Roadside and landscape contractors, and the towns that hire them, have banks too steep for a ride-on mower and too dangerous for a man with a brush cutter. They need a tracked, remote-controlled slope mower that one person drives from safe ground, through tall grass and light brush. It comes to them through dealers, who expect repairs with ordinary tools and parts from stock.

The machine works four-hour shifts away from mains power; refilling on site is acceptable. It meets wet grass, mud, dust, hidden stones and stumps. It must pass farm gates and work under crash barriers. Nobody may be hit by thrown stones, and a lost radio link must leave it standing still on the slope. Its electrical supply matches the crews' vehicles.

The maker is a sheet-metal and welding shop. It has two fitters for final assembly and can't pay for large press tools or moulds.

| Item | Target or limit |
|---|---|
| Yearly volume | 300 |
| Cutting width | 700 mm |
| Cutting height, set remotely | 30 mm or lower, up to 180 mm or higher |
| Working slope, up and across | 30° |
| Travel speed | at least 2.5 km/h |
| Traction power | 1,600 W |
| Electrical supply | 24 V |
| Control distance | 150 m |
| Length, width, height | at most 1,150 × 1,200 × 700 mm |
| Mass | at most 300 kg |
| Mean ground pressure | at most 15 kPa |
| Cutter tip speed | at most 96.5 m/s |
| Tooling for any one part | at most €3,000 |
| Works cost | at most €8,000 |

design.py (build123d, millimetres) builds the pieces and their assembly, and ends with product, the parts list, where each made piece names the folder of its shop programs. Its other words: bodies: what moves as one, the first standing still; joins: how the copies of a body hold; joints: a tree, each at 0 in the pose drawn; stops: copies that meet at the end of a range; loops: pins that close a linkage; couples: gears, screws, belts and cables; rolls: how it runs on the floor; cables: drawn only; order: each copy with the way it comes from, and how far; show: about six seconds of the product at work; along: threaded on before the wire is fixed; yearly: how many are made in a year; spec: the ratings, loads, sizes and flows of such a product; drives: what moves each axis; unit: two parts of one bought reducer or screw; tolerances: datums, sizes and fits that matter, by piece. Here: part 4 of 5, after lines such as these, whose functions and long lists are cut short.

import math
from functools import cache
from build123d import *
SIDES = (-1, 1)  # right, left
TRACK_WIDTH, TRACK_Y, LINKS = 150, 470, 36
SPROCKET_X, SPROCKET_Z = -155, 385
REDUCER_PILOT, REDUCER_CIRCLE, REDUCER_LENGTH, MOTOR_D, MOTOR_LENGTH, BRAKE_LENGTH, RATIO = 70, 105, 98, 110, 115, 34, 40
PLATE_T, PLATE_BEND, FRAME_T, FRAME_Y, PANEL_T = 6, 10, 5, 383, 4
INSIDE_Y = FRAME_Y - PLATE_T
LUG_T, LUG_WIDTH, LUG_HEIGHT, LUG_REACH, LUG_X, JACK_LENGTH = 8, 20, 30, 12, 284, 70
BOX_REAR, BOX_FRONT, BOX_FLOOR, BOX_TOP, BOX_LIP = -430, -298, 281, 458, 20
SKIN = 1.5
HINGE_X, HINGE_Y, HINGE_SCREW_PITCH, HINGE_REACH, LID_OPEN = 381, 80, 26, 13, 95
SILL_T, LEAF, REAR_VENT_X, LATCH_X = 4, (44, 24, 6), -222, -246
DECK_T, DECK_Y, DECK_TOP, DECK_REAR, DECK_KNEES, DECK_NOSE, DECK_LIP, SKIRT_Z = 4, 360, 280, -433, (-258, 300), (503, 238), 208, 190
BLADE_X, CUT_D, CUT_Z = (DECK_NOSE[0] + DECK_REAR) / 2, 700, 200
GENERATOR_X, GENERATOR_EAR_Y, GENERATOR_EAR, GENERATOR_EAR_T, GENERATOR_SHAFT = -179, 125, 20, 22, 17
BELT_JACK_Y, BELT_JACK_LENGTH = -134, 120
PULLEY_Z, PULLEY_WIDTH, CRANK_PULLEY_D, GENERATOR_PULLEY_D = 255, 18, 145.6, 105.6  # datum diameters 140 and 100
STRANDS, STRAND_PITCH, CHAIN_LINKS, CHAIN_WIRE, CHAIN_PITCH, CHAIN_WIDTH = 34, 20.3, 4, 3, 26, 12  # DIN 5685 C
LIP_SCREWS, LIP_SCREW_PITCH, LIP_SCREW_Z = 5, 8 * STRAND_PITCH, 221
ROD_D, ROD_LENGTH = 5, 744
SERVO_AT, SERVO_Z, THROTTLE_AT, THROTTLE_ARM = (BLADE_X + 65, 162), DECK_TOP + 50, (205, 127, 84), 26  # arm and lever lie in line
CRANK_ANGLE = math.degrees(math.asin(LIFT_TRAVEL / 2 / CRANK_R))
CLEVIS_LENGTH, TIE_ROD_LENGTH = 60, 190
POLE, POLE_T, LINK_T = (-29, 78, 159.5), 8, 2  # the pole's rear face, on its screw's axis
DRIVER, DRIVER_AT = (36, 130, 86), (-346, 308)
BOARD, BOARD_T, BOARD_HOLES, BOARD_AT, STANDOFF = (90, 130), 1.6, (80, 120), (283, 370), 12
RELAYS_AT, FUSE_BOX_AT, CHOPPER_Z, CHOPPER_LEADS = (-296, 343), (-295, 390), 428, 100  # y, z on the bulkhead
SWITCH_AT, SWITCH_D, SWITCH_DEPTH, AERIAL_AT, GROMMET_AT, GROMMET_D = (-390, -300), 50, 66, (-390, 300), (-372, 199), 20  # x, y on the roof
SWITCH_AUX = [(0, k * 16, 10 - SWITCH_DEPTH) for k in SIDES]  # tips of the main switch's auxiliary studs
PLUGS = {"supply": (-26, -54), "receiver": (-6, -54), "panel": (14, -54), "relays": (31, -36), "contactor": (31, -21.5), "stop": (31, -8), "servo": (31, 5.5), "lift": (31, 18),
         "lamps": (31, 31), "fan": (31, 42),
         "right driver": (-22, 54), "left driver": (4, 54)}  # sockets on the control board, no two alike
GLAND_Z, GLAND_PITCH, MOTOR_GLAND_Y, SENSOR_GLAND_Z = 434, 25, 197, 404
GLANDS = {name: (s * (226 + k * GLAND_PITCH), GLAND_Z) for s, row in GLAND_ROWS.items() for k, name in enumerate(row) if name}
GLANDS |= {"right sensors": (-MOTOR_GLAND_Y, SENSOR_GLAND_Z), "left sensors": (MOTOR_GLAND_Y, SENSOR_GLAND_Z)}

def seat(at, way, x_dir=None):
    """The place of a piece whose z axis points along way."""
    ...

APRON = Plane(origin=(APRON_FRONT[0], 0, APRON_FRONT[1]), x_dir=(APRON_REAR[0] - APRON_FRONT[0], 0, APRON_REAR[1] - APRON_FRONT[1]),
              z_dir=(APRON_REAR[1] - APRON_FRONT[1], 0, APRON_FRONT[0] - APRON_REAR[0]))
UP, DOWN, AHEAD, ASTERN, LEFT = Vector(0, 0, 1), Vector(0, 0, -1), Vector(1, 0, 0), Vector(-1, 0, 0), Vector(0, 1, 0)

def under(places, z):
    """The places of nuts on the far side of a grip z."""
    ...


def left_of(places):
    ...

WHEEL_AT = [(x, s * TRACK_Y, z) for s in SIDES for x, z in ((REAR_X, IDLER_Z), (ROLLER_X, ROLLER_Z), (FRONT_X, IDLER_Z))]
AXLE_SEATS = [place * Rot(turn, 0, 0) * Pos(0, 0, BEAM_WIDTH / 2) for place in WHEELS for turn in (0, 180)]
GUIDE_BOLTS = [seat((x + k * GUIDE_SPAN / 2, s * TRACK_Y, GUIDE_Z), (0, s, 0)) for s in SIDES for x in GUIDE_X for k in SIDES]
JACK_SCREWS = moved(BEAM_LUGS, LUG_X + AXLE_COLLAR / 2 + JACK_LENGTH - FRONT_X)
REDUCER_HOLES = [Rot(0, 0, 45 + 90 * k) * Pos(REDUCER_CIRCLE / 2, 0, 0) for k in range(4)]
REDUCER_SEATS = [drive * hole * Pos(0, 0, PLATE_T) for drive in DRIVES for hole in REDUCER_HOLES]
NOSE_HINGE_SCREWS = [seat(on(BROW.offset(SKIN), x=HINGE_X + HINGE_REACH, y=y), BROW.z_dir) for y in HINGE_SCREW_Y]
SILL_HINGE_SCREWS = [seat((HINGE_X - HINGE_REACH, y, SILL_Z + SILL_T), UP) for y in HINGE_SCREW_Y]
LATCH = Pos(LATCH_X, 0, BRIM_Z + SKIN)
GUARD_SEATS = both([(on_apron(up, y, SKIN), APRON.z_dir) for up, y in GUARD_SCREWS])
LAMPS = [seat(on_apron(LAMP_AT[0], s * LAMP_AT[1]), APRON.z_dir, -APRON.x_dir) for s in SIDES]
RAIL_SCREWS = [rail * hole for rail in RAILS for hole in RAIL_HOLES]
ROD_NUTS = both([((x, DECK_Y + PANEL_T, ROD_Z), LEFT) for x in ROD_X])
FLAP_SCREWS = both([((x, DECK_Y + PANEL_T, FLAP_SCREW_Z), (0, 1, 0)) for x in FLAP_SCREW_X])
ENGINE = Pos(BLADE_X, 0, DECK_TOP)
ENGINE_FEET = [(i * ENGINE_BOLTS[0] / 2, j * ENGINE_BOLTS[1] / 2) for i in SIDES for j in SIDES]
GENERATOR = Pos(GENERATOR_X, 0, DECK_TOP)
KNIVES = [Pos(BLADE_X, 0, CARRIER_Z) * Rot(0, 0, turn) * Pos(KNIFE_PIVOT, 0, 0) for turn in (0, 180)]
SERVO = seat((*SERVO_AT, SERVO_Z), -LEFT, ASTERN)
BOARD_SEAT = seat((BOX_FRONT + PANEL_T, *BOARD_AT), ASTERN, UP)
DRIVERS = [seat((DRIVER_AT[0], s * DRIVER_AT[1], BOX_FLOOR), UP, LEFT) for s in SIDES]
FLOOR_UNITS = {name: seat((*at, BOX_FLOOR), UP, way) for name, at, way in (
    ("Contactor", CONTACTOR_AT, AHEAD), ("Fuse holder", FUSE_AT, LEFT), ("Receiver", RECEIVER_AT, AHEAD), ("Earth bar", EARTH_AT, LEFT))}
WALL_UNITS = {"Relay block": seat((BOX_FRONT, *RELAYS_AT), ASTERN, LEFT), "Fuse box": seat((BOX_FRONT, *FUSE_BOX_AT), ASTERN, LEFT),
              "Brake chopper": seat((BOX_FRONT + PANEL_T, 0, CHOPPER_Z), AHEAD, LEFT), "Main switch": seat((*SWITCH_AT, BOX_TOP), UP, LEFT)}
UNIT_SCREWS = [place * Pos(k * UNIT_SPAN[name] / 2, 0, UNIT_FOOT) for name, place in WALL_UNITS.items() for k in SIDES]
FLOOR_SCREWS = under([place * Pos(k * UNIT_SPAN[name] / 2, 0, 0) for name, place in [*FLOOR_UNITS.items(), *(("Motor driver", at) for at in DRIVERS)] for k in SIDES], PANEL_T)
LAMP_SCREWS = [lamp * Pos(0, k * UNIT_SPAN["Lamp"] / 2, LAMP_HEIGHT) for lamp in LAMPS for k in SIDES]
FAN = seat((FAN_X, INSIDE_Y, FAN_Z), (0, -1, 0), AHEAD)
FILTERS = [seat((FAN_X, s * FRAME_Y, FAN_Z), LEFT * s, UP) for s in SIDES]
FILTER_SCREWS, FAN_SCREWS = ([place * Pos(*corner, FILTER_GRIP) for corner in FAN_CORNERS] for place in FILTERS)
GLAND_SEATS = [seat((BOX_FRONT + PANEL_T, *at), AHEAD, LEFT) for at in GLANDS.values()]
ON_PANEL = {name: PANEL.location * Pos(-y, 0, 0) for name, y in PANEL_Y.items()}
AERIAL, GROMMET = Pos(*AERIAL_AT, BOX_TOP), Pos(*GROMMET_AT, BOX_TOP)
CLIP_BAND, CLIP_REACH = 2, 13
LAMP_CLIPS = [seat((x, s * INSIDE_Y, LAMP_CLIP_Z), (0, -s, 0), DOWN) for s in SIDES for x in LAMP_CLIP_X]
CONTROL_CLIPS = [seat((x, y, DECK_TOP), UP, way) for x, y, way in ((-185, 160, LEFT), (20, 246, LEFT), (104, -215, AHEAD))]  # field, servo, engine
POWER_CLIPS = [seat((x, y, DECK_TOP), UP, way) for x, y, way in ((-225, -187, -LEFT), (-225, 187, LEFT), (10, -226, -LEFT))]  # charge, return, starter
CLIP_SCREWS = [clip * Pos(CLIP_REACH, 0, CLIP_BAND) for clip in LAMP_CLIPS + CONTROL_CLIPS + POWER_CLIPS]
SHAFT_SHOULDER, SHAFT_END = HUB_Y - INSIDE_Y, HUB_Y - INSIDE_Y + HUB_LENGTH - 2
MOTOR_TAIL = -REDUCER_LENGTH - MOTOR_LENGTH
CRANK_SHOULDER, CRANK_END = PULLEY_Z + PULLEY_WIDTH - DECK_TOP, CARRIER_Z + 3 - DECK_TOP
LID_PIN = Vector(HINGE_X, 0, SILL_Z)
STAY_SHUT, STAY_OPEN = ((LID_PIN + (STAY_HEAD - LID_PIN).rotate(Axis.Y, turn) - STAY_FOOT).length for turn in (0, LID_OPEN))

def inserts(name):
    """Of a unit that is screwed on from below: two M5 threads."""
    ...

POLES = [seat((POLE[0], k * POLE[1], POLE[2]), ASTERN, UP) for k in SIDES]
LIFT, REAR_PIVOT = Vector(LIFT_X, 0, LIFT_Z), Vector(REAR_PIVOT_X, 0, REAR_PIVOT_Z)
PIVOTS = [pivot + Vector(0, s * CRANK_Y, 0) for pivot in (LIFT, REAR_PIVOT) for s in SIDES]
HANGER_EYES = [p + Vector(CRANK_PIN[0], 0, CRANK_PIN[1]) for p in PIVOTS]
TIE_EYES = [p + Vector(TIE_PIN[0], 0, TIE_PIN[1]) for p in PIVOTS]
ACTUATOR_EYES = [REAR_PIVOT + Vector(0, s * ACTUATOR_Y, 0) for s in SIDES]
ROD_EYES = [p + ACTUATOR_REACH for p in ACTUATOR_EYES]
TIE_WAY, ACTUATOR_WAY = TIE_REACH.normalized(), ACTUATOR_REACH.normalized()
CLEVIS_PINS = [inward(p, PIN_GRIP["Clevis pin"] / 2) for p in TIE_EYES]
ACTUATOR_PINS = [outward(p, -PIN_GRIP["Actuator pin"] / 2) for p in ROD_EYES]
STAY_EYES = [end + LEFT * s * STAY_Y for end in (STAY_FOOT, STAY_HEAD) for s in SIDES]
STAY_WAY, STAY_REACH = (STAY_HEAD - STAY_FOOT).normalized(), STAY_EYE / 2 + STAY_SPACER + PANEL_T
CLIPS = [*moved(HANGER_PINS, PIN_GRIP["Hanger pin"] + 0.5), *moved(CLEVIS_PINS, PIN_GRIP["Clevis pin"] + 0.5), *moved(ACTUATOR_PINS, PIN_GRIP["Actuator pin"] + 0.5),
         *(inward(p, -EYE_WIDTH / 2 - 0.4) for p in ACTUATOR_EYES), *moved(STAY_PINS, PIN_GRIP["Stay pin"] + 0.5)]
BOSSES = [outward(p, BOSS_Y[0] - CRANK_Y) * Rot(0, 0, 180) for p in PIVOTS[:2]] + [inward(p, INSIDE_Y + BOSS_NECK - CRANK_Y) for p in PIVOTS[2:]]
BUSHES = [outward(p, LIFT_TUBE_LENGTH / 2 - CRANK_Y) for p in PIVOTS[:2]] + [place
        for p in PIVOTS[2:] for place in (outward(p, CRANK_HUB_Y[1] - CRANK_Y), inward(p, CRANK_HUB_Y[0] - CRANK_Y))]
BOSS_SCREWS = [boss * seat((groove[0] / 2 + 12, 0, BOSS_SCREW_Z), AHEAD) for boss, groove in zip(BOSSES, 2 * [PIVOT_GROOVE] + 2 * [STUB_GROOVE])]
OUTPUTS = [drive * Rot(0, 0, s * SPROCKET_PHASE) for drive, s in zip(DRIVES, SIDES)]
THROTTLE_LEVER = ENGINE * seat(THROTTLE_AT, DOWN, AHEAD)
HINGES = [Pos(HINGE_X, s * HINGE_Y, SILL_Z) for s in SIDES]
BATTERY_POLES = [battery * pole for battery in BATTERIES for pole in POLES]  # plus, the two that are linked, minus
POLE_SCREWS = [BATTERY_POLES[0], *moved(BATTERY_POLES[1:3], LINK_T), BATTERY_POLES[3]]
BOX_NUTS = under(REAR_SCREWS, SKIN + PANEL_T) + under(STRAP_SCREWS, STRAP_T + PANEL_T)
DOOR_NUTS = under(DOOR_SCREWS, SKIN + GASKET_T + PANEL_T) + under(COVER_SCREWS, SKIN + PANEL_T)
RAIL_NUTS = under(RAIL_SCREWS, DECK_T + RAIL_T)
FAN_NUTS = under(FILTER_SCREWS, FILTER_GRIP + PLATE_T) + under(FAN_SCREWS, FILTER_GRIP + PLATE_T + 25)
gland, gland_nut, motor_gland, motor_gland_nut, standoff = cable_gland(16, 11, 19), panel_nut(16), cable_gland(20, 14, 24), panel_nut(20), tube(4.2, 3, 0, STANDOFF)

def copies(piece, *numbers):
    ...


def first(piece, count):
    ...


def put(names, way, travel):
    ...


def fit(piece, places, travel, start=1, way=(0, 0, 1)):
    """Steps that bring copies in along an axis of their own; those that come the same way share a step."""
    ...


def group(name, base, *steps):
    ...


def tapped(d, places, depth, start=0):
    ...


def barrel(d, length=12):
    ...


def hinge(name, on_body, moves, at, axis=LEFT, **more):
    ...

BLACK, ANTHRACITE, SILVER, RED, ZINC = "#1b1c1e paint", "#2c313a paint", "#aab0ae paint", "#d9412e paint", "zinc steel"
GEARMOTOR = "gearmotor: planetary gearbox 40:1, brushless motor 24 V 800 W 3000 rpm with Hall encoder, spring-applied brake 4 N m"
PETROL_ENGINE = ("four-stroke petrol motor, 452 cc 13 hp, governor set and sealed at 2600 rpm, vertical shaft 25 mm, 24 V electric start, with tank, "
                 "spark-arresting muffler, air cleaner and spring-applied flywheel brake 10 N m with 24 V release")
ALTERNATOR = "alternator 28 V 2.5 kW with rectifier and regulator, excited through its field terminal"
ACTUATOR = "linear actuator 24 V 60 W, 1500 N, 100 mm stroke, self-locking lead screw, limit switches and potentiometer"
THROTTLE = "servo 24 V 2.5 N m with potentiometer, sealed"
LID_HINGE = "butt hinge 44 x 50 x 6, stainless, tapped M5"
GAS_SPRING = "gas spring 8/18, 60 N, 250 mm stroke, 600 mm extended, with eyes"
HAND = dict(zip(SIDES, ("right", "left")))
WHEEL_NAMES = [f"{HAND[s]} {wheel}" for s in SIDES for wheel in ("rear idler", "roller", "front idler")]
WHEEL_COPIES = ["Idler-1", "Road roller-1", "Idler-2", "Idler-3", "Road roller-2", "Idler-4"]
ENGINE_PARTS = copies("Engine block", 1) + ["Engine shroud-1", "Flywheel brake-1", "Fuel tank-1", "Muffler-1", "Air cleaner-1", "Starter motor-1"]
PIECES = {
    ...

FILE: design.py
    **{name: {"bought": size, **({} if "BEARING" in size else {"finish": ZINC})} for size, names in {
        "ISO4762 M12x25": ["Axle screw, thread lock"], "ISO4762 M10x100": ["Guide bolt"], f"ISO4017 M8x{JACK_LENGTH}": ["Tension screw, nylon patch"], "ISO4762 M10x25": ["Sprocket screw, thread lock"],
        "ISO4017 M10x20": ["Reducer bolt, thread lock", "Engine bolt, thread lock", "Carrier bolt, thread lock"], "ISO4017 M10x40": ["Generator bolt"],
        "ISO4017 M12x25": ["Knife bolt, thread lock"], f"ISO10511 M{ROD_D}": ["Rod nut"], "ISO10511 M4": ["Fan nut"], "ISO7380 M4x40": ["Fan screw"],
        f"ISO4017 M8x{BELT_JACK_LENGTH}": ["Belt tension screw, nylon patch"], "ISO7380 M6x25": ["Rail screw, thread lock"], "ISO7380 M5x12": ["Door screw, nylon patch"],
        "ISO7380 M6x16": ["Flap screw, thread lock", "Pulley screw, thread lock"], "ISO7380 M4x20": ["Lamp screw, nylon patch"], "ISO7380 M4x16": ["Filter screw"],
        "ISO7380 M6x12": ["Belt cover screw, thread lock", "Hood screw, thread lock", "Strap screw, thread lock"],
        "ISO7380 M5x10": ["Servo screw, thread lock", "Panel screw, thread lock", "Floor screw, nylon patch", "Sill screw, thread lock"],
        "ISO7380 M5x8": ["Hinge screw, thread lock", "Pole screw, nylon patch"], "ISO7380 M4x8": ["Unit screw, nylon patch"],
        "ISO7380 M4x6": ["Servo bracket screw, thread lock", "Guard screw, thread lock", "Clip screw, thread lock"], "ISO7380 M3x6": ["Board screw, nylon patch"],
        "ISO4026 M8x12": ["Pivot set screw, thread lock"],
        "ISO4032 M10": ["Tie rod nut"], "ISO10511 M10": ["Guide nut", "Generator nut"], "ISO4035 M12": ["Knife nut"], "ISO7089 M12": ["Axle washer"],
        "ISO7089 M10": ["Guide washer", "Generator washer"],
        "CLINCH M6": ["Box nut", "Rail nut", "Belt cover nut"], "CLINCH M5": ["Panel nut", "Door nut"], "CLINCH M4": ["Vent nut"], f"STANDOFF M3x{STANDOFF}": ["Board standoff"], "DIN6799 8": ["Pin clip"],
        f"ROD M10x{TIE_ROD_LENGTH}": ["Tie rod"], f"ROD M{ROD_D}x{ROD_LENGTH}": ["Curtain rod"],
        "BEARING 6204": ["2RS bearing outer ring", "2RS bearing inner ring"]}.items() for name in names},
    "Vent screw, thread lock": {"bought": "ISO7380 M4x8", "finish": "blackened steel"},
    "Centre bolt": {"bought": "hexagon bolt 3/8-24 UNF x 1 1/2, grade 8, thread lock", "material": "steel", "finish": ZINC,
                    "threads": [{"male": True, "d": 9.525, "pitch": 1.058, "from": [0, 0, 0], "to": [0, 0, -38.1]}]},
    "Latch screw": {"bought": "knurled thumb screw DIN 464 M5 x 8, nylon patch", "material": "stainless steel", "finish": "steel",
                    "threads": [{"male": True, "d": 5, "pitch": 0.8, "from": [0, 0, 0], "to": [0, 0, -8]}]},
    "Gas spring": {"bought": GAS_SPRING, "material": "steel", "finish": "black paint", "grams": 170},
    "Gas spring rod": {"bought": GAS_SPRING, "material": "steel", "finish": "chrome", "grams": 140},
    "Stay spacer": {"bought": "spacer 10.2 x 18 x 8", "material": "PA6", "finish": "white plastic"},
    "Eye spacer": {"bought": "spacer 12.2 x 20 x 8", "material": "PA6", "finish": "white plastic"},
    "Small cable clip": {"bought": "rubber-lined P-clip DIN 3016 for 5 mm", "material": "steel", "finish": ZINC, "grams": 4},
    "Large cable clip": {"bought": "rubber-lined P-clip DIN 3016 for 9 mm", "material": "steel", "finish": ZINC, "grams": 6},
    "Battery link": {"bought": "terminal link 12 x 2, 25 mm centres, tinned, 150 A", "material": "copper", "finish": "steel"},
    "Sprocket key": {"bought": "key DIN 6885 A 8 x 7 x 36", "material": "steel", "finish": "steel"},
    "Crank key": {"bought": "key DIN 6885 A 8 x 7 x 45", "material": "steel", "finish": "steel"},
    "Generator key": {"bought": "key DIN 6885 A 5 x 5 x 14", "material": "steel", "finish": "steel"},
    "Pivot bush": {"bought": "flanged bronze bush 20 x 25 x 20", "material": "bronze", "finish": "bronze"},
    "Clevis": {"bought": "clevis DIN 71752 G 10 x 40", "material": "steel", "finish": ZINC, "threads": tapped(10, [Pos(0, 0, CLEVIS_LENGTH)], 20)},
    "Chain strand": {"bought": "long-link chain 3 mm, four links", "material": "steel", "finish": ZINC},
    "Track": {"bought": "rubber track 150 x 60 x 36 with steel cords and cores", "material": "rubber", "finish": "black rubber", "grams": 13000},
    "Belt": {"bought": "cogged V-belt XPA 807", "material": "rubber", "finish": "black rubber", "grams": 90},
    "Drive reducer": {"bought": GEARMOTOR, "material": "steel", "finish": "dark grey paint", "grams": 4300, "threads": tapped(10, REDUCER_HOLES, 16)},
    "Reducer shaft": {"bought": GEARMOTOR, "material": "steel", "finish": "steel", "grams": 1700, "threads": tapped(10, [Pos(0, 0, SHAFT_END)], 26)},
    "Drive motor stator": {"bought": GEARMOTOR, "material": "aluminium", "finish": "aluminium", "grams": 3000},
    "Drive motor rotor": {"bought": GEARMOTOR, "material": "steel", "finish": "steel", "grams": 1400},
    "Drive brake": {"bought": GEARMOTOR, "material": "steel", "finish": "black paint", "grams": 800},
    "Engine block": {"bought": PETROL_ENGINE, "material": "aluminium", "finish": "aluminium", "grams": 16000,
                     "threads": tapped(10, [seat((*foot, 0), DOWN) for foot in ENGINE_FEET], 24)},
    "Crankshaft": {"bought": PETROL_ENGINE, "material": "steel", "finish": "steel", "grams": 9500, "threads": tapped(9.525, [seat((0, 0, CRANK_END), DOWN)], 36)},
    "Engine shroud": {"bought": PETROL_ENGINE, "material": "PA6-GF30", "finish": "black plastic", "grams": 1600},
    "Fuel tank": {"bought": PETROL_ENGINE, "material": "HDPE", "finish": "black plastic", "grams": 900},
    "Muffler": {"bought": PETROL_ENGINE, "material": "steel", "finish": "dark grey paint", "grams": 2000},
    "Air cleaner": {"bought": PETROL_ENGINE, "material": "PP", "finish": "black plastic", "grams": 1200},
    "Throttle lever": {"bought": PETROL_ENGINE, "material": "steel", "finish": ZINC, "grams": 15},
    "Starter motor": {"bought": PETROL_ENGINE, "material": "steel", "finish": "black paint", "grams": 1800},
    "Flywheel brake": {"bought": PETROL_ENGINE, "material": "steel", "finish": "black paint", "grams": 400},
    "Generator": {"bought": ALTERNATOR, "material": "aluminium", "finish": "aluminium", "grams": 3800},
    "Generator rotor": {"bought": ALTERNATOR, "material": "steel", "finish": "steel", "grams": 2300, "threads": tapped(6, [seat((0, 0, PULLEY_Z + 0.5 - DECK_TOP), DOWN)], 18)},
    "Lift actuator": {"bought": ACTUATOR, "material": "aluminium", "finish": "aluminium", "grams": 1100},
    "Actuator rod": {"bought": ACTUATOR, "material": "stainless steel", "finish": "chrome", "grams": 250},
    "Throttle servo": {"bought": THROTTLE, "material": "aluminium", "finish": "black plastic", "grams": 160, "threads": tapped(5, [Pos(k * 30, 0, 0) for k in SIDES], 12)},
    "Servo arm": {"bought": THROTTLE, "material": "aluminium", "finish": "aluminium", "grams": 8},
    "Hinge fixed leaf": {"bought": LID_HINGE, "material": "stainless steel", "finish": "blackened steel",
                         "threads": tapped(5, [HINGES[1].inverse() * place for place in left_of(NOSE_HINGE_SCREWS)], LEAF[2], SKIN)},
    "Hinge moving leaf": {"bought": LID_HINGE, "material": "stainless steel", "finish": "blackened steel",
                          "threads": tapped(5, [HINGES[1].inverse() * place for place in left_of(SILL_HINGE_SCREWS)], LEAF[2], SILL_T)},
    "Lamp": {"bought": "LED work lamp 24 V 3 W, sealed", "material": "PC", "finish": "clear", "grams": 30},
    "Battery": {"bought": "sealed lead-acid battery 12 V 20 Ah, 181 x 77 x 167, M5 brass poles", "material": "ABS", "finish": "black plastic", "grams": 6000,
                "threads": tapped(5, POLES, POLE_T)},
    "Pole boot": {"bought": "insulating boot for an M5 battery pole", "material": "rubber", "finish": "red rubber", "grams": 3},
    "Battery pad": {"bought": "self-adhesive EPDM sponge strip 25 x 6, drawn squeezed", "material": "foam", "finish": "black rubber", "grams": 6},
    "Battery buffer": {"bought": "rubber buffer block 120 x 30 x 35", "material": "rubber", "finish": "black rubber", "grams": 150},
    "Door gasket": {"bought": "self-adhesive EPDM sponge strip 15 x 4.5, drawn squeezed", "material": "foam", "finish": "black rubber", "grams": 20},
    "Motor driver": {"bought": "brushless motor driver 24 V 45 A, 100 A peak, with brake output", "material": "aluminium", "finish": "aluminium", "grams": 550,
                     "threads": tapped(5, inserts("Motor driver"), 9)},
    "Contactor": {"bought": "DC contactor 24 V 200 A", "material": "PA6-GF30", "finish": "black plastic", "grams": 350, "threads": tapped(5, inserts("Contactor"), 9)},
    "Relay block": {"bought": "fused relay block, four changeover relays 24 V 40 A", "material": "PA6-GF30", "finish": "black plastic", "grams": 200},
    "Fuse holder": {"bought": "bolt-down fuse 150 A in its holder", "material": "PA6-GF30", "finish": "red plastic", "grams": 90, "threads": tapped(5, inserts("Fuse holder"), 9)},
    "Fuse box": {"bought": "covered fuse box 32 V with bus bar and five bolt-down fuses: 125 A, 100 A, 100 A, 40 A, 30 A", "material": "PA6-GF30", "finish": "black plastic",
                 "grams": 260},
    "Brake chopper": {"bought": "brake chopper 24 V 30 A, on at 29.5 V, with its resistor, 300 W, 900 W for 60 s, sealed", "material": "aluminium", "finish": "aluminium", "grams": 700},
    "Earth bar": {"bought": "negative bus bar 250 A, four M6 studs", "material": "brass", "finish": "brass", "grams": 110, "threads": tapped(5, inserts("Earth bar"), 9)},
    "Receiver": {"bought": "radio receiver 2.4 GHz 5 V, SBUS, with aerial socket", "material": "ABS", "finish": "black plastic", "grams": 20,
                 "threads": tapped(5, inserts("Receiver"), 9)},
    "Aerial": {"bought": "panel-mount antenna 2.4 GHz", "material": "TPU", "finish": "black plastic", "grams": 25, "threads": barrel(16)},
    "Fan": {"bought": "fan 80 x 80 x 25, 24 V 2 W", "material": "PBT-GF30", "finish": "black plastic", "grams": 90},
    "Air filter": {"bought": "louvred filter for an 80 mm fan, IP54, with its mat", "material": "ABS", "finish": "black plastic", "grams": 45},
    "Grommet": {"bought": "grommet 14 x 20 for 4 mm sheet", "material": "rubber", "finish": "black rubber"},
    "Motor cable gland": {"bought": "cable gland M20 for 8 to 13 mm", "material": "PA6", "finish": "white plastic", "threads": barrel(20, 8)},
    "Motor gland nut": {"bought": "gland lock nut M20 x 1.5", "material": "PA6", "finish": "white plastic", "threads": tapped(20, [Pos(0, 0, 4)], 4)},
    "Cable gland": {"bought": "cable gland M16 for 5 to 10 mm", "material": "PA6", "finish": "white plastic", "threads": barrel(16, 8)},
    "Switch nut": {"bought": "panel lock nut M22 x 1.5", "material": "PA6", "finish": "black plastic", "threads": tapped(22, [Pos(0, 0, 4)], 4)},
    "Gland nut": {"bought": "gland lock nut M16 x 1.5", "material": "PA6", "finish": "white plastic", "threads": tapped(16, [Pos(0, 0, 4)], 4)},
    "Main switch": {"bought": "battery isolator switch 48 V 200 A with a 30 A auxiliary contact that opens first, flange mount, two M10 and two M5 studs",
                    "material": "PA6-GF30", "finish": "black plastic", "grams": 220},
    "Emergency stop button": {"bought": "emergency stop button 22 mm, latching, two contacts", "material": "PA6", "finish": "red plastic", "grams": 60, "threads": barrel(22)},
    "Battery gauge": {"bought": "snap-in battery gauge 24 V", "material": "ABS", "finish": "black plastic", "grams": 25},
    "Generator lamp": {"bought": "indicator lamp 16 mm 24 V", "material": "PC", "finish": "orange plastic", "grams": 15, "threads": barrel(16)},
    "Overvoltage switch": {"bought": "latching push button 16 mm 24 V 3 A, two contacts", "material": "PC", "finish": "green plastic", "grams": 20, "threads": barrel(16)},
}

BODIES = {
    "frame": ["Box tray-1"],
    **{f"{HAND[s]} sprocket": [f"{piece}-{n}" for piece in ("Reducer shaft", "Sprocket key", "Sprocket hub", "Sprocket", "End washer", "Sprocket screw, thread lock")] for n,
       s in enumerate(SIDES, 1)},
    **{f"{HAND[s]} rotor": copies("Drive motor rotor", n) for n, s in enumerate(SIDES, 1)},
    **{name: [copy, *copies("2RS bearing outer ring", 2 * k + 1, 2 * k + 2)] for k, (name, copy) in enumerate(zip(WHEEL_NAMES, WHEEL_COPIES))},
    "lift shaft": ["Lift tube-1", *first("Bell crank", 2), *first("Actuator lever", 4), *first("Pivot bush", 2)],
    **{f"{HAND[s]} crank": [f"Crank hub-{n}", *(f"{piece}-{n + 2}" for piece in ("Bell crank", "Hanger pin", "Pin clip")), *copies("Pivot bush", 2 * n + 1, 2 * n + 2)]
       for n, s in enumerate(SIDES, 1)},
    **{f"{HAND[s]} tie rod": [f"Tie rod-{n}", *(f"{piece}-{k}" for piece in ("Clevis", "Tie rod nut", "Clevis pin") for k in (n, n + 2)), *copies("Pin clip", n + 4, n + 6)] for n,
       s in enumerate(SIDES, 1)},
    **{f"{HAND[s]} actuator": copies("Lift actuator", n) for n, s in enumerate(SIDES, 1)},
    **{f"{HAND[s]} rod": [f"Actuator rod-{n}", f"Actuator pin-{n}", f"Pin clip-{n + 8}", *copies("Eye spacer", 2 * n - 1, 2 * n)] for n, s in enumerate(SIDES, 1)},
    "deck": [*ENGINE_PARTS, "Tension lug-5", *copies("Small cable clip", 7, 8, 9), *copies("Clip screw, thread lock", *range(7, 13)), *(copy for piece, count in {
        "Deck top": 1, "Deck side": 2, "Deck beam": 2, "Deck rib": 2, "Front hanger": 2, "Rear hanger": 2, "Hanger pin": 2, "Pin clip": 2, "Corner flap": 2, "Flap strip": 2,
        "Flap screw, thread lock": len(FLAP_SCREWS), "Curtain rail": 2, "Rail nut": len(RAIL_SCREWS), "Rail screw, thread lock": len(RAIL_SCREWS), "Large cable clip": 3,
        "Generator washer": 2, "Belt cover nut": 6, "Belt tension screw, nylon patch": 1,
        "Curtain rod": 2, "Rod nut": 4, "Chain strand": 2 * STRANDS, "Engine bolt, thread lock": 4, "Generator": 1, "Generator bolt": 2, "Generator nut": 2, "Belt": 1,
        "Belt cover": 1, "Belt cover screw, thread lock": 6,
        "Servo bracket": 1, "Throttle servo": 1, "Servo screw, thread lock": 2, "Servo bracket screw, thread lock": 2}.items() for copy in first(piece, count))],
    "blade": ["Crankshaft-1", "Crank key-1", "Crank pulley-1", "Blade hub-1", "Blade carrier-1", "End washer-3", "Centre bolt-1", *first("Carrier bolt, thread lock", 4),
              *first("Knife bush", 2), *first("Knife bolt, thread lock", 2), *first("Knife nut", 2)],
    "front knife": ["Knife-1"], "rear knife": ["Knife-2"],
    "generator rotor": ["Generator rotor-1", "Generator key-1", "Generator pulley-1", "Pulley washer-1", "Pulley screw, thread lock-1"],
    "throttle arm": ["Servo arm-1"], "throttle lever": ["Throttle lever-1"],
    "lid": ["Lid-1", "Right lid brim-1", "Left lid brim-1", "Lid sill-1", "Front vent-1", "Rear vent-1", *first("Vent nut", 8), *first("Vent screw, thread lock", 8),
            *first("Hinge moving leaf", 2), *first("Sill screw, thread lock", 4), *(copy for piece in ("Stay lug", "Stay spacer", "Stay pin") for copy in copies(piece, 3, 4)),
            *copies("Pin clip", 15, 16)],
    **{f"{HAND[s]} stay rod": copies("Gas spring rod", n) for n, s in enumerate(SIDES, 1)},
    **{f"{HAND[s]} stay": copies("Gas spring", n) for n, s in enumerate(SIDES, 1)},
    "latch": ["Latch screw-1"],
}

# Frame, deck, guides, cranks and sprockets are MAG welded; the hood and the lid, with their hinge bar, sill and lugs, are TIG welded.
JOINS = [["Box tray-1", "Bulkhead-1", "weld"], ["Nose top-1", "Nose front-1", "weld"], ["Lid-1", "Lid sill-1", "weld"],
         ["Nose top-1", "Hinge bar-1", "weld"], ["Deck top-1", "Tension lug-5", "weld"], ["Deck beam-1", "Tension lug-5", "weld"]]
for n, hand in enumerate(("Right", "Left"), 1):
    JOINS += [[f"{hand} side plate-1", other, "weld"] for other in ["Apron-1", "Cross tube-1", "Box tray-1", "Bulkhead-1", f"Track beam-{n}", *copies("Shaft boss", n, n + 2),
            *copies("Gusset", *range(4 * n - 3, 4 * n + 1))]]
    JOINS += [[f"Track beam-{n}", lug, "weld"] for lug in copies("Tension lug", 2 * n - 1, 2 * n)]
    JOINS += [[f"{hand} mesh panel-1", other, "weld"] for other in ("Nose top-1", f"{hand} lower panel-1", "Rear panel-1")] + [[f"{hand} lower panel-1", "Nose front-1", "weld"],
            ["Lid-1", f"{hand} lid brim-1", "weld"]]
    JOINS += [[f"{hand} mesh panel-1", f"Stay lug-{n}", "weld"], [f"{hand} lid brim-1", f"Stay lug-{n + 2}", "weld"]]
    JOINS += [["Deck top-1", f"{piece}-{n}", "weld"] for piece in ("Deck side", "Deck beam", "Deck rib", "Front hanger", "Rear hanger")]
    JOINS += [[f"Deck beam-{k}", f"{piece}-{n}", "weld"] for k, hanger_name in enumerate(("Rear hanger", "Front hanger"), 1) for piece in (hanger_name, "Deck rib")]
    JOINS += [["Lift tube-1", other, "weld"] for other in [f"Bell crank-{n}", *copies("Actuator lever", 2 * n - 1, 2 * n)]]
    JOINS += [[f"Crank hub-{n}", f"Bell crank-{n + 2}", "weld"], [f"Sprocket hub-{n}", f"Sprocket-{n}", "weld"], ["Lift tube-1", f"Pivot bush-{n}", "press"]]
    JOINS += [[f"Crank hub-{n}", bush, "press"] for bush in copies("Pivot bush", 2 * n + 1, 2 * n + 2)]
    JOINS += [[f"{hand} mesh panel-1", f"Panel nut-{6 * n - k}", "press"] for k in range(6)]
    JOINS += [[f"Curtain rail-{n}", f"Rail nut-{LIP_SCREWS * n - k}", "press"] for k in range(LIP_SCREWS)] + [["Bulkhead-1", f"Battery buffer-{n}", "glue"]]
    JOINS += [[f"Curtain rod-{n}", f"Chain strand-{STRANDS * n - k}", "linked"] for k in range(STRANDS)]
JOINS += [[wheel, f"2RS bearing outer ring-{2 * k + n}", "press"] for k, wheel in enumerate(WHEEL_COPIES) for n in (1, 2)]
JOINS += [[f"Track guide-{k // 2 + 1}", f"Guide spacer-{k + 1}", "weld"] for k in range(len(GUIDE_BOLTS))]
JOINS += [[holder, insert, "press"] for holder, pressed in {
    "Rear panel-1": ["Panel nut-13"], "Deck top-1": first("Belt cover nut", 6), "Front vent-1": first("Vent nut", 5), "Rear vent-1": copies("Vent nut", 6, 7, 8),
    "Box tray-1": first("Door nut", 5), "Bulkhead-1": [*first("Board standoff", 6), *first("Box nut", 6), *copies("Door nut", *range(6, 15))]}.items() for insert in pressed]
JOINS += [[f"Pole screw, nylon patch-{n}", f"Pole boot-{n}", "press"] for n in range(1, 5)]
JOINS += [["Box cover-1", "Battery gauge-1", "snap"], ["Battery strap-1", "Battery pad-1", "glue"], ["Box door-1", "Door gasket-1", "glue"]]

LATCH_TURN = 10 * 360
JOINTS = [
    *[hinge(f"{HAND[s]} track", "frame", f"{HAND[s]} sprocket", (SPROCKET_X, s * TRACK_Y, SPROCKET_Z)) for s in SIDES],
    *[hinge(f"{HAND[s]} motor", "frame", f"{HAND[s]} rotor", (SPROCKET_X, s * (INSIDE_Y + MOTOR_TAIL), SPROCKET_Z)) for s in SIDES],
    *[hinge(name, "frame", name, at) for name, at in zip(WHEEL_NAMES, WHEEL_AT)],
    hinge("lift", "frame", "lift shaft", LIFT, range=[-2 * CRANK_ANGLE, 0]),
    hinge("deck hanger", "lift shaft", "deck", HANGER_EYES[0]),
    *[hinge(f"{HAND[s]} crank", "frame", f"{HAND[s]} crank", at) for s, at in zip(SIDES, PIVOTS[2:])],
    *[hinge(f"{HAND[s]} tie rod", "lift shaft", f"{HAND[s]} tie rod", at) for s, at in zip(SIDES, TIE_EYES)],
    *[hinge(f"{HAND[s]} actuator", "frame", f"{HAND[s]} actuator", at) for s, at in zip(SIDES, ACTUATOR_EYES)],
    *[{"name": f"{HAND[s]} stroke", "type": "slide", "on": f"{HAND[s]} actuator", "moves": f"{HAND[s]} rod", "at": at, "axis": ACTUATOR_WAY, "range": [-100, 0]} for s,
      at in zip(SIDES, ROD_EYES)],
    hinge("blade", "deck", "blade", (BLADE_X, 0, DECK_TOP), DOWN),
    hinge("generator", "deck", "generator rotor", (GENERATOR_X, 0, DECK_TOP), DOWN),
    # The knives are held out by their own rotation, and fold back when they strike
    *[hinge(name, "blade", name, place.position, DOWN, holds_by="load") for name, place in zip(("front knife", "rear knife"), KNIVES)],
    hinge("throttle", "deck", "throttle arm", SERVO.position, range=[-30, 30]),
    hinge("carburettor", "deck", "throttle lever", THROTTLE_LEVER.position, DOWN, range=[-30, 30]),
    hinge("lid", "frame", "lid", LID_PIN, range=[0, LID_OPEN], holds_by=["Gas spring-1", "Gas spring rod-1"], after={"latch": LATCH_TURN}),
    {"name": "latch", "type": "screw", "on": "frame", "moves": "latch", "at": LATCH.position, "axis": UP, "pitch": 0.8, "range": [0, LATCH_TURN], "comes_out": True},
    *[hinge(f"{HAND[s]} stay", "frame", f"{HAND[s]} stay rod", at) for s, at in zip(SIDES, STAY_EYES)],
    *[{"name": f"{HAND[s]} stay stroke", "type": "slide", "on": f"{HAND[s]} stay rod", "moves": f"{HAND[s]} stay", "at": at, "axis": STAY_WAY,
       "range": [0, STAY_OPEN - STAY_SHUT]} for s, at in zip(SIDES, STAY_EYES[2:])],
]


def cable(d, finish, *route):
    """route: points (x, y, z), with the cable's direction added where it is set; a body's name holds for the points after it."""
    stations, body = [], "frame"
    for item in route:
        if isinstance(item, str):
            body = item
        else:
            stations.append((body, Vector(item[:3]), item[3] if len(item) > 3 else None))
    ways = [way or (stations[k + 1][1] - at).normalized() + (at - stations[k - 1][1]).normalized() for k, (_, at, way) in enumerate(stations)]
    return {"d": d, "finish": finish, "through": [[body, at, Vector(way).normalized()] for (body, at, _), way in zip(stations, ways)]}


def gland(name):
    y, z = GLANDS[name]
    return (BOX_FRONT - 6, y, z, AHEAD), (BOX_FRONT + 29, y, z, AHEAD)


def drop(name):
    """Out of a gland, and down toward the deck behind the gearmotor."""
    return *gland(name), (BOX_FRONT + 63, GLANDS[name][0], GLAND_Z - 34, DOWN), "deck"


def clipped(clip, d, way):
    centre = (clip * Pos(0, 0, d / 2 + CLIP_BAND)).position
    return [(*(centre + way * reach), way) for reach in (-7, 7)]


def grommet(i, j, way):
    return [(*(GROMMET.position + Vector(2.8 * i, 2.8 * j, -2) + way * reach), way) for reach in (-6, 6)]


def terminal(place, at, way):
    plane = Plane(place)
    return *plane.from_local_coords(at), plane.from_local_coords(way) - plane.origin


def plug(name, way=1, pin=(0, 0)):
    return terminal(BOARD_SEAT, (PLUGS[name][0] + pin[0], PLUGS[name][1] + pin[1], STANDOFF + BOARD_T), (0, 0, way))


def behind_panel(name, depth, way=1, aside=0):
    return terminal(ON_PANEL[name], (aside, 0, -depth), (0, 0, way))


def actuator_socket(s, aside=0):
    return terminal(seat(ACTUATOR_EYES[s > 0], ACTUATOR_WAY, ACTUATOR_WAY.cross(LEFT)), (38, -aside, 19), (0, 0, 1))


def driver_post(s, name, way):
    return terminal(DRIVERS[s > 0], (s * {"motor": -50, "sensors": -34, "minus": -16, "plus": 4, "signal": 28}[name], 27, DRIVER[0]), way)


def fuse_post(name, way=1):
    at = {"traction": (49, 5), "charge": (35, -15), "starter": (19, -15), "bus": (4, 5), "chopper": (-30, 10), "relays": (-45, -15)}[name]
    return BOX_FRONT - 30, FUSE_BOX_AT[0] + at[0], FUSE_BOX_AT[1] + at[1], ASTERN * way


def fused(name):
    """From the fuse box, and round into the gland above it."""
    x, y, z, _ = fuse_post(name)
    radius = (GLAND_Z - z) / 2
    return fuse_post(name), (x - radius, y, z + radius, UP), (x, (y + GLANDS[name][0]) / 2, GLAND_Z, AHEAD)


def relay_post(column, row, way=1):
    return terminal(WALL_UNITS["Relay block"], (64, 8 * row, 7.5 + 7 * column), (way, 0, 0))


def stud(unit, at, way):
    return terminal((FLOOR_UNITS | WALL_UNITS)[unit], at, way)

# Supply rails and wiring
#   24 V bus, 150 A: two 12 V 20 Ah batteries in series; 25 mm2 from the plus pole through the 150 A fuse and the main switch to the fuse box, and from the minus
#     pole to the negative bar. With the main switch off nothing outside the box is live. The fuse box feeds:
#   - charge, 100 A fuse, 16 mm2: the 28 V 90 A alternator. A 16 mm2 return reaches its minus terminal, and a braid goes on from its case to the engine block;
#   - traction, 125 A fuse, 25 mm2 to the contactor and 16 mm2 to each driver: 80 A rated, 170 A for the 10 s of the drivers' peak;
#   - starter, 100 A fuse, 16 mm2;
#   - brake chopper, 40 A fuse, 6 mm2: it burns what the motors give back downhill, 20 A on 30 degrees, once the bus reaches 29.5 V;
#   - relay block, 30 A fuse, 4 mm2 through the main switch's auxiliary contact, and 4 mm2 back to the negative bar. Its own fuses feed the lift (10 A),
#     the alternator's field (5 A), the control board (3 A) and the flywheel brake's coil (3 A).
#   The auxiliary contact opens before the main one: the field dies, the contactor drops and the ignition is earthed, so that the alternator can't keep the bus alive.
#   The stop button is in series with the coils of the contactor and of all four relays: pressed, or on loss of the radio, the drivers lose their supply,
#     the spring brakes close, the lift stops and the ignition is earthed.
#   5 V, 0.5 A: the board's converter, for its controller, the receiver and the lift potentiometer.
#   Each lead to the board ends in a keyed plug whose series and pin count fit its own socket only.
# Loads and sensors
#   Track motors: each on its driver by a three-core 6 mm2 cable (39 A rated; 86 A for 10 s warm it by 14 K); Hall sensors and brake by an eight-core cable from the same driver; the board sends speed and direction.
#   Lift actuators: in parallel on two relays that reverse them; their limit switches are inside, and the potentiometer goes to the board.
#   Starter solenoid and ignition: the other two relays. At rest the ignition's relay earths the ignition; drawn in, it earths the flywheel brake's coil instead,
#     which frees the flywheel. The coil is wired through the engine's cable and the engine's own harness.
#   Throttle servo, lamps, fan, gauge and receiver: their own sockets on the board.
#   Alternator's field: through the overvoltage switch, which stops the charge; its second contact and its light go to the board. The generator lamp hangs on the regulator.
PLUS, MINUS, SHEATH, SIGNAL = "red rubber", "black rubber", "black rubber", "grey plastic"
LIVE, SWITCHED, BAR = (13, 0, 62), (-13, 0, 62), [(-30 + 20 * k, 0, 24) for k in range(4)]  # the studs of contactor and negative bar
MOTOR_BOX = (SPROCKET_X - 16, INSIDE_Y + MOTOR_TAIL + 30, SPROCKET_Z + MOTOR_D / 2 + 8)  # the middle of the terminal box's back
ARM_TIP, LEVER_TIP = ((place * Pos(-3, -THROTTLE_ARM, 8.5)).position for place in (SERVO, THROTTLE_LEVER))
CABLES = [
    cable(11, PLUS, terminal(BATTERY_POLES[0], (0, -6, -6), (0, -1, 0)), (-398, -229, 423), (-405, -266, 375), stud("Fuse holder", (28, 0, 32), DOWN)),
    cable(11, MINUS, terminal(BATTERY_POLES[3], (0, 6, -6), (0, 1, 0)), (-398, 240, 419), (-405, 283, 365), stud("Earth bar", BAR[1], DOWN)),
    cable(11, PLUS, stud("Fuse holder", (-28, 0, 32), UP), stud("Main switch", (-14, 0, -SWITCH_DEPTH), UP)),
    cable(11, PLUS, stud("Main switch", (14, 0, 5 - SWITCH_DEPTH), (0, -1, 0)), fuse_post("bus", -1)),
    cable(11, PLUS, fuse_post("traction"), (-362, -237, 386), stud("Contactor", LIVE, (-1, 1, -3))),
    cable(9, PLUS, stud("Contactor", SWITCHED, (0, -2, 1)), (-395, -271, 353), driver_post(-1, "plus", (-1, -1, -3))),
    cable(9, PLUS, stud("Contactor", SWITCHED, (1, 1, 0.5)), (-385, -203, 345), (-329, -184, 318), (-326, -120, 300, LEFT), (-326, 140, 300, LEFT), (-336, 223, 329),
          (-357, 265, 340), driver_post(1, "plus", (1, 0, -2))),
    cable(9, MINUS, stud("Earth bar", BAR[3], (-3, -2, 6)), driver_post(1, "minus", (-4, -3, -3))),
    cable(9, MINUS, stud("Earth bar", BAR[0], (-1, 0, 1)), (-393, 245, 321), (-331, 189, 299), (-314, 140, 288, -LEFT), (-314, -120, 288, -LEFT), (-330, -193, 308),
          (-349, -241, 332), (-361, -272, 333), driver_post(-1, "minus", (-1, 1, -2))),
    cable(6, PLUS, fuse_post("chopper"), (-367, -296, 405), (-353, -228, 413), (-326, -172, 418), (-321, -112, 426), stud("Brake chopper", (-CHOPPER_LEADS, 0, -6), UP)),
    cable(6, MINUS, stud("Brake chopper", (CHOPPER_LEADS, 0, -6), DOWN), (-322, 113, 427), (-325, 185, 416), (-375, 232, 372), stud("Earth bar", BAR[0], DOWN)),
    cable(5, PLUS, fuse_post("relays"), (-357, -321, 376), stud("Main switch", SWITCH_AUX[0], UP)),
    cable(5, PLUS, stud("Main switch", SWITCH_AUX[1], DOWN), (-390, -306, 376), (-361, -348, 355), (-341, -363, 348), stud("Relay block", (-64, 0, 12), (1, 0, -1))),
    cable(5, MINUS, stud("Earth bar", BAR[1], (-1, -1, 2)), (-389, 253, 333), (-354, 228, 337), (-316, 140, 341, -LEFT), (-316, -140, 341, -LEFT), (-330, -188, 343),
          (-329, -207, 346), (*relay_post(1, -0.5)[:3], (1, -1, 0))),
    cable(4, SHEATH, relay_post(1, -1.5), (-320, -187, 333), (-318, -140, 322, LEFT), (-318, 140, 322, LEFT), (-333, 199, 334), (-325, 220, 341), plug("supply", -1, (-2, 0))),
    cable(3, MINUS, stud("Earth bar", BAR[2], UP), (-378, 289, 338), (-345, 246, 347), plug("supply", -1, (2, 0))),
    cable(5, SIGNAL, plug("relays"), (-328, 235, 398), (-329, 197, 391), (-308, 140, 388, -LEFT), (-308, -130, 388, -LEFT), (-317, -181, 386), (-312, -200, 354), relay_post(0, 1.5, -1)),
    cable(4, SIGNAL, plug("contactor"), (-340, 246, 385), (-331, 188, 344), (-326, 140, 334, -LEFT), (-326, -140, 334, -LEFT), (-334, -199, 325),
          stud("Contactor", (23, 0, 36), ASTERN)),
    cable(4, SIGNAL, plug("stop"), (-351, 262, 407), (-375, 213, 424), *grommet(-1, -1, UP), (-375, 174, 487), (-351, 55, 470), (-338, -76, 468), behind_panel("stop", 38)),
    cable(4, SIGNAL, plug("panel"), (-341, 223, 393), (-366, 203, 419), *grommet(1, -1, UP), (-362, 176, 488), (-340, 45, 476), behind_panel("gauge", 20, aside=8)),
    cable(3, SIGNAL, behind_panel("gauge", 20, -1, -12), (-353, 52, 481), behind_panel("overvoltage", 22, aside=4)),
    cable(4, PLUS, relay_post(1, 0.5), (-324, -205, 358), (-328, -174, 390), (-326, -130, 398, LEFT), (-326, 130, 398, LEFT), (-338, 196, 403), (-366, 204, 427), *grommet(-1, 1, UP),
          (-368, 180, 492), (-355, 100, 484), behind_panel("overvoltage", 22)),
    cable(3, PLUS, behind_panel("overvoltage", 22, -1, -4), (-357, 116, 485), behind_panel("lamp", 22, aside=3)),
    cable(4, SIGNAL, plug("receiver"), (-353, 222, 349), stud("Receiver", (16, 0, 16), DOWN)),
    cable(2, SHEATH, stud("Receiver", (0, 0, 16), UP), (-392, 259, 377), (*AERIAL_AT, BOX_TOP - 14, UP)),
    cable(3, SHEATH, plug("fan"), (-330, 333, 399), terminal(FAN, (38, 0, 25), DOWN)),
    cable(4, SIGNAL, plug("left driver"), (-355, 336, 357), driver_post(1, "signal", DOWN)),
    cable(4, SIGNAL, plug("right driver"), (-343, 313, 342), (-331, 227, 322), (-308, 140, 312, -LEFT), (-308, -140, 312, -LEFT), (-330, -216, 317), (-347, -267, 329),
          (-361, -315, 333), driver_post(-1, "signal", (-1, 1, -2))),
    # To the deck: each lead lies in a loop that pays out over the whole lift, and is clipped before its terminal
    cable(9, SHEATH, *fused("charge"), *drop("charge"), (-198, -251, 286, AHEAD), (-151, -251, 286, AHEAD), (-119, -219, 286, LEFT), (-151, -187, 286, ASTERN),
          *clipped(POWER_CLIPS[0], 9, ASTERN), (-261, -173, 306), (-228, -135, 355), terminal(GENERATOR, (-8, -80, 90), (1, 2, 0))),
    cable(9, SHEATH, stud("Earth bar", BAR[2], UP), (-415, 303, 363), (-364, 253, 428), *drop("return"), (-198, 251, 286, AHEAD), (-151, 251, 286, AHEAD), (-119, 219, 286, -LEFT),
          (-151, 187, 286, ASTERN), *clipped(POWER_CLIPS[1], 9, ASTERN), (-261, 169, 302), (-228, 129, 351), terminal(GENERATOR, (-8, 80, 92), (1, -2, 0))),
    cable(3, "copper", "deck", terminal(GENERATOR, (42, 50, 75), (1, 1, 1)), (-98, 63, 372), terminal(ENGINE, (-90, 52, 85), (2, -1, -1))),
    cable(9, SHEATH, *fused("starter"), *drop("starter"), (-198, -276, 286, AHEAD), (-89, -280, 328, AHEAD), (5, -290, 286, AHEAD), (60, -290, 286, AHEAD), (92, -258, 286, LEFT),
          (60, -226, 286, ASTERN), *clipped(POWER_CLIPS[2], 9, ASTERN), (-52, -220, 334), (-48, -187, 377), terminal(ENGINE, (-84, -158, 115), (0, 2, 1))),
    cable(5, SHEATH, relay_post(1, 1.5), (-309, -191, 353), (-312, -196, 387), (-336, -278, 425), *drop("engine"), (-200, -298, 284, AHEAD), (-89, -298, 325, AHEAD),
          (0, -301, 284, AHEAD), (62, -301, 284, AHEAD), (104, -259, 284, LEFT), *clipped(CONTROL_CLIPS[2], 5, LEFT), (104, -156, 337), terminal(ENGINE, (60, -83, 120), (-1, 2, 1))),
    cable(5, SHEATH, behind_panel("lamp", 22, -1, -3), (-294, 186, 522), *grommet(1, 1, DOWN), (-358, 224, 424), (-329, 267, 430), *drop("field"), (-200, 276, 284, AHEAD),
          (-150, 276, 284, AHEAD), (-111, 225, 284, -LEFT), (-111, 200, 284, -LEFT), *clipped(CONTROL_CLIPS[0], 5, ASTERN), (-224, 145, 308), (-202, 111, 349),
          terminal(GENERATOR, (-4, 80, 77), (1, -3, 0))),
    cable(5, SHEATH, plug("servo"), (-339, 307, 417), *drop("servo"), (-200, 304, 284, AHEAD), (-89, 296, 325, AHEAD), (0, 296, 284, AHEAD), (60, 296, 284, AHEAD), (85, 271, 284, -LEFT),
          (60, 246, 284, ASTERN), *clipped(CONTROL_CLIPS[1], 5, ASTERN), (-16, 213, 301), (19, 187, 325), (SERVO_AT[0] - 36, SERVO_AT[1] + 23, SERVO_Z, AHEAD)),
    cable(5, SIGNAL, plug("lift"), (-324, 301, 418), *gland("height"), (-184, 297, 441), (-69, 287, 440), (34, 283, 397), "left actuator", actuator_socket(1, 9)),
    cable(6, SHEATH, relay_post(0, 0.5), (-316, -203, 367), (-327, -214, 408), (-320, -223, 427), *gland("right actuator"), (-194, -236, 444), (-63, -268, 455), (41, -276, 410),
          "right actuator", actuator_socket(-1)),
    cable(6, SHEATH, relay_post(0, -1.5), (-302, -187, 344), (-306, -140, 330, LEFT), (-306, 140, 330, LEFT), (-325, 195, 351), (-338, 219, 398), (-326, 225, 425), *gland("left actuator"),
          (-193, 235, 444), (-65, 262, 451), (37, 273, 407), "left actuator", actuator_socket(1)),
    # The throttle wire pulls against the return spring of the engine's lever
    cable(2, "steel", "throttle arm", (*ARM_TIP, LEVER_TIP - ARM_TIP), "throttle lever", (*LEVER_TIP, LEVER_TIP - ARM_TIP)),
]
LAMP_FEEDS = {1: [plug("lamps", 1, (0, 1.25)), (-333, 334, 418)],
              -1: [plug("lamps", 1, (0, -1.25)), (-375, 278, 428), (-324, 170, 447, -LEFT), (-324, -170, 447, -LEFT), (-340, -297, 449), (-338, -320, 448)]}
for s in SIDES:
    x, y, z = MOTOR_BOX[0], s * MOTOR_BOX[1], MOTOR_BOX[2]
    motor_gland = [(BOX_FRONT + reach, s * MOTOR_GLAND_Y, GLAND_Z, AHEAD) for reach in (-6, 29)]
    CABLES += [
        cable(12.5, SHEATH, driver_post(s, "motor", UP), (-377, s * 242, 382), (-362, s * 218, 415), *motor_gland, (x, y + s * 7, z, AHEAD)),
        cable(6, SIGNAL, driver_post(s, "sensors", UP), (-360, s * 243, 369), (-336, s * 207, 398), *gland(f"{HAND[s]} sensors"), (-219, s * 189, 427), (x, y - s * 13, z, AHEAD)),
        cable(3, SHEATH, (SPROCKET_X, y - s * 20, z, -LEFT * s), (SPROCKET_X, y - s * 42, SPROCKET_Z + 43, DOWN)),
        cable(5, SHEATH, *LAMP_FEEDS[s], *gland(f"{HAND[s]} lamp"), (-241, s * 354, 417), (-236, s * 367, 329),
              *(point for clip in (left_of(LAMP_CLIPS) if s > 0 else LAMP_CLIPS[:3]) for point in clipped(clip, 5, AHEAD)), (384, s * 367, 316), (454, s * 373, 295),
              (465, s * 366, 275), (466, s * 348, 270), terminal(LAMPS[s > 0], (0, 0, -PANEL_T - 2), (0, -s, 2))),
    ]

ORDER = [{"put": ["Box tray-1"]}, *fit("Door nut", DOOR_NUTS[:5], 8),
         group("bulkhead", "Bulkhead-1", *fit("Door nut", DOOR_NUTS[5:], 8, 6), *fit("Box nut", BOX_NUTS, 8), put(first("Board standoff", 6), AHEAD, 20)), put("@bulkhead", UP, 30),
         put("Right side plate-1", -LEFT, 30), put(["Apron-1", "Cross tube-1"], LEFT, 30), put("Left side plate-1", LEFT, 30), *fit("Shaft boss", BOSSES, 30)]
for n, s in enumerate(SIDES, 1):
    ORDER += [put(copies("Gusset", *range(4 * n - 3, 4 * n + 1)), LEFT * s, 60),
              group(f"{HAND[s]} beam", f"Track beam-{n}", put(copies("Tension lug", 2 * n - 1, 2 * n), DOWN, 60)), put(f"@{HAND[s]} beam", LEFT * s, 30)]
ORDER += [*fit("Tension screw, nylon patch", JACK_SCREWS, JACK_LENGTH + 5), *fit("Small cable clip", LAMP_CLIPS, 15), *fit("Clip screw, thread lock", CLIP_SCREWS[:6], 10)]
for n in range(1, 5):
    ORDER += [group(f"guide {n}", f"Track guide-{n}", put(copies("Guide spacer", 2 * n - 1, 2 * n), LEFT, 45)), put(f"@guide {n}", DOWN, 60)]
for k, (name, wheel_copy) in enumerate(zip(WHEEL_NAMES, WHEEL_COPIES)):
    out = LEFT * SIDES[k // 3]
    bearing = lambda n: [f"2RS bearing outer ring-{n}", f"2RS bearing inner ring-{n}"]
    ORDER += [group(name, wheel_copy, put(bearing(2 * k + 1), out, 20), put(f"Bearing spacer-{k + 1}", -out, 30), put(bearing(2 * k + 2), -out, 20),
                    put(f"Wheel axle-{k + 1}", -out, 70), put(f"Axle sleeve-{k + 1}", out, 25)),
              put(f"@{name}", DOWN, 130)]
ORDER += [*fit("Guide washer", GUIDE_BOLTS, 10), *fit("Guide bolt", GUIDE_BOLTS, 105), *fit("Axle washer", AXLE_SEATS, 10), *fit("Axle screw, thread lock", AXLE_SEATS, 27),
          *fit("Guide nut", under(GUIDE_BOLTS, 0), 20)]
# The control box is fitted out through its open back
ORDER += [put(first("Cable gland", len(GLAND_SEATS)) + first("Motor cable gland", 2), AHEAD, 15), put(first("Gland nut", len(GLAND_SEATS)) + first("Motor gland nut", 2), ASTERN, 140),
          put("Control board-1", ASTERN, 140), put(first("Board screw, nylon patch", 6), ASTERN, 140), put(["Relay block-1", "Fuse box-1", *first("Battery buffer", 2)], ASTERN, 140),
          put("Brake chopper-1", AHEAD, 15), *fit("Unit screw, nylon patch", UNIT_SCREWS[:6], 140), put(first("Motor driver", 2), ASTERN, 140),
          put([f"{name}-1" for name in FLOOR_UNITS], ASTERN, 70), *fit("Floor screw, nylon patch", FLOOR_SCREWS, 15),
          put("Main switch-1", UP, 70), *fit("Unit screw, nylon patch", UNIT_SCREWS[6:], 15, 7), put(["Aerial-1", "Grommet-1"], UP, 20), put(f"Gland nut-{len(GLAND_SEATS) + 1}", DOWN, 15),
          put("Fan-1", ASTERN, 100), *fit("Air filter", FILTERS, 20), *fit("Filter screw", FILTER_SCREWS, 20), *fit("Fan screw", FAN_SCREWS, 45), *fit("Fan nut", FAN_NUTS, 12),
          put("Battery-1", ASTERN, 110), put("Battery-2", ASTERN, 110), group("strap", "Battery strap-1", put("Battery pad-1", AHEAD, 30)), put("@strap", ASTERN, 140),
          put(first("Strap screw, thread lock", 2), ASTERN, 150), put("Battery link-1", ASTERN, 40), *fit("Pole screw, nylon patch", POLE_SCREWS, 40), *fit("Pole boot", POLE_SCREWS, 45)]
for n, s in enumerate(SIDES, 1):
    ORDER += [put([f"{piece}-{n}" for piece in ("Drive reducer", "Reducer shaft", "Drive motor stator", "Drive motor rotor", "Drive brake")], LEFT * -s, 110)]
ORDER += [*fit("Reducer bolt, thread lock", REDUCER_SEATS, 25), *fit("Sprocket key", OUTPUTS, 15, way=(1, 0, 0))]
for n, s in enumerate(SIDES, 1):
    ORDER += [group(f"{HAND[s]} sprocket", f"Sprocket hub-{n}", put(f"Sprocket-{n}", LEFT * s, 20)), put(f"@{HAND[s]} sprocket", LEFT * s, 55),
              put(f"End washer-{n}", LEFT * s, 10), put(f"Sprocket screw, thread lock-{n}", LEFT * s, 30),
              group(f"{HAND[s]} crank", f"Crank hub-{n}", put(f"Bell crank-{n + 2}", LEFT * s, 35), put(f"Pivot bush-{2 * n + 1}", LEFT * s, 25),
                    put(f"Pivot bush-{2 * n + 2}", LEFT * -s, 25)),
              put(f"@{HAND[s]} crank", UP, 120), put(f"Crank stub-{n}", LEFT * -s, 100), put([f"Lift actuator-{n}", f"Actuator rod-{n}"], LEFT * -s, 30)]
ORDER += [group("lift shaft", "Lift tube-1", *(put(copy, LEFT * s, 120) for n,
        s in enumerate(SIDES, 1) for copy in [*copies("Actuator lever", 2 * n - 1, 2 * n)[::s], f"Bell crank-{n}"]), *fit("Pivot bush", BUSHES[:2], 25)),
          {"put": ["@lift shaft"], "path": [[-45, 0, 0], [0, 0, -130]]}, *fit("Pivot pin", BOSSES[:2], 70), *fit("Pivot set screw, thread lock", BOSS_SCREWS, 15),
          put(first("Eye spacer", 4), UP, 40), *fit("Actuator pin", ACTUATOR_PINS, 60, way=(0, 0, -1))]
for n, s in enumerate(SIDES, 1):
    ORDER += [group(f"{HAND[s]} tie rod", f"Tie rod-{n}", put(f"Tie rod nut-{n}", TIE_WAY, 30), put(f"Tie rod nut-{n + 2}", -TIE_WAY, 30), put(f"Clevis-{n}", TIE_WAY, 20),
                    put(f"Clevis-{n + 2}", -TIE_WAY, 20)),
              put(f"@{HAND[s]} tie rod", UP, 40)]
ORDER += [*fit("Clevis pin", CLEVIS_PINS, 28, way=(0, 0, -1)), *fit("Pin clip", CLIPS[4:12], 12, 5, (-1, 0, 0)), *fit("Lamp", LAMPS, 20),
          *fit("Lamp screw, nylon patch", LAMP_SCREWS, 15)]
ORDER += [put(["Right lamp guard-1", "Left lamp guard-1"], APRON.z_dir, 30), *fit("Guard screw, thread lock", GUARD_SEATS, 10)]
DECK_STEPS = [put(first("Belt cover nut", 6), UP, 8), put("Deck side-1", -LEFT, 20), put("Deck side-2", LEFT, 20), put(first("Deck beam", 2), UP, 20),
              put([*first("Deck rib", 2), *first("Front hanger", 2), *first("Rear hanger", 2), "Tension lug-5"], UP, 50)]
for n in (1, 2):
    DECK_STEPS += [group(f"rail {n}", f"Curtain rail-{n}", *fit("Rail nut", RAIL_NUTS[LIP_SCREWS * (n - 1):LIP_SCREWS * n], 8, LIP_SCREWS * (n - 1) + 1)), put(f"@rail {n}", DOWN, 50)]
DECK_STEPS += [put(first("Corner flap", 2), DOWN, 50), put(first("Flap strip", 2), DOWN, 110), *fit("Flap screw, thread lock", FLAP_SCREWS, 15),
               *fit("Rail screw, thread lock", RAIL_SCREWS, 30),
               put(first("Chain strand", 2 * STRANDS), DOWN, 35), put(first("Curtain rod", 2), LEFT, ROD_LENGTH + 10), *fit("Rod nut", ROD_NUTS, 15),
               put(["Generator-1", "Generator rotor-1"], UP, 40), put(first("Generator bolt", 2), UP, 45), put(first("Generator washer", 2), DOWN, 20),
               put(first("Generator nut", 2), DOWN, 20), put("Belt tension screw, nylon patch-1", AHEAD, BELT_JACK_LENGTH + 5),
               put([*copies("Small cable clip", 7, 8, 9), *first("Large cable clip", 3)], UP, 15), *fit("Clip screw, thread lock", CLIP_SCREWS[6:], 10, 7),
               group("servo", "Servo bracket-1", put(["Throttle servo-1", "Servo arm-1"], UP, 40), put(first("Servo screw, thread lock", 2), -LEFT, 15)), put("@servo", UP, 20),
               put(first("Servo bracket screw, thread lock", 2), UP, 10),
               put([*ENGINE_PARTS, "Crankshaft-1", "Throttle lever-1"], UP, 200), put(first("Engine bolt, thread lock", 4), DOWN, 25),
               put(["Crank key-1", "Generator key-1"], AHEAD, 12),
               put(["Crank pulley-1", "Generator pulley-1"], DOWN, 60), put("Pulley washer-1", DOWN, 10), put("Pulley screw, thread lock-1", DOWN, 15),
               {"put": ["Belt-1"], "in_place": "wound"},  # laid into the grooves with the generator swung forward
               put("Belt cover-1", DOWN, 90), put(first("Belt cover screw, thread lock", 6), DOWN, 15), put("Blade hub-1", DOWN, 50),
               group("cutter", "Blade carrier-1", put(first("Knife", 2), DOWN, 20), put(first("Knife bush", 2), DOWN, 20), put(first("Knife bolt, thread lock", 2), DOWN, 40),
                     put(first("Knife nut", 2), UP, 20)),
               put("@cutter", DOWN, 60), put(first("Carrier bolt, thread lock", 4), DOWN, 25), put("End washer-3", DOWN, 10), put("Centre bolt-1", DOWN, 45)]
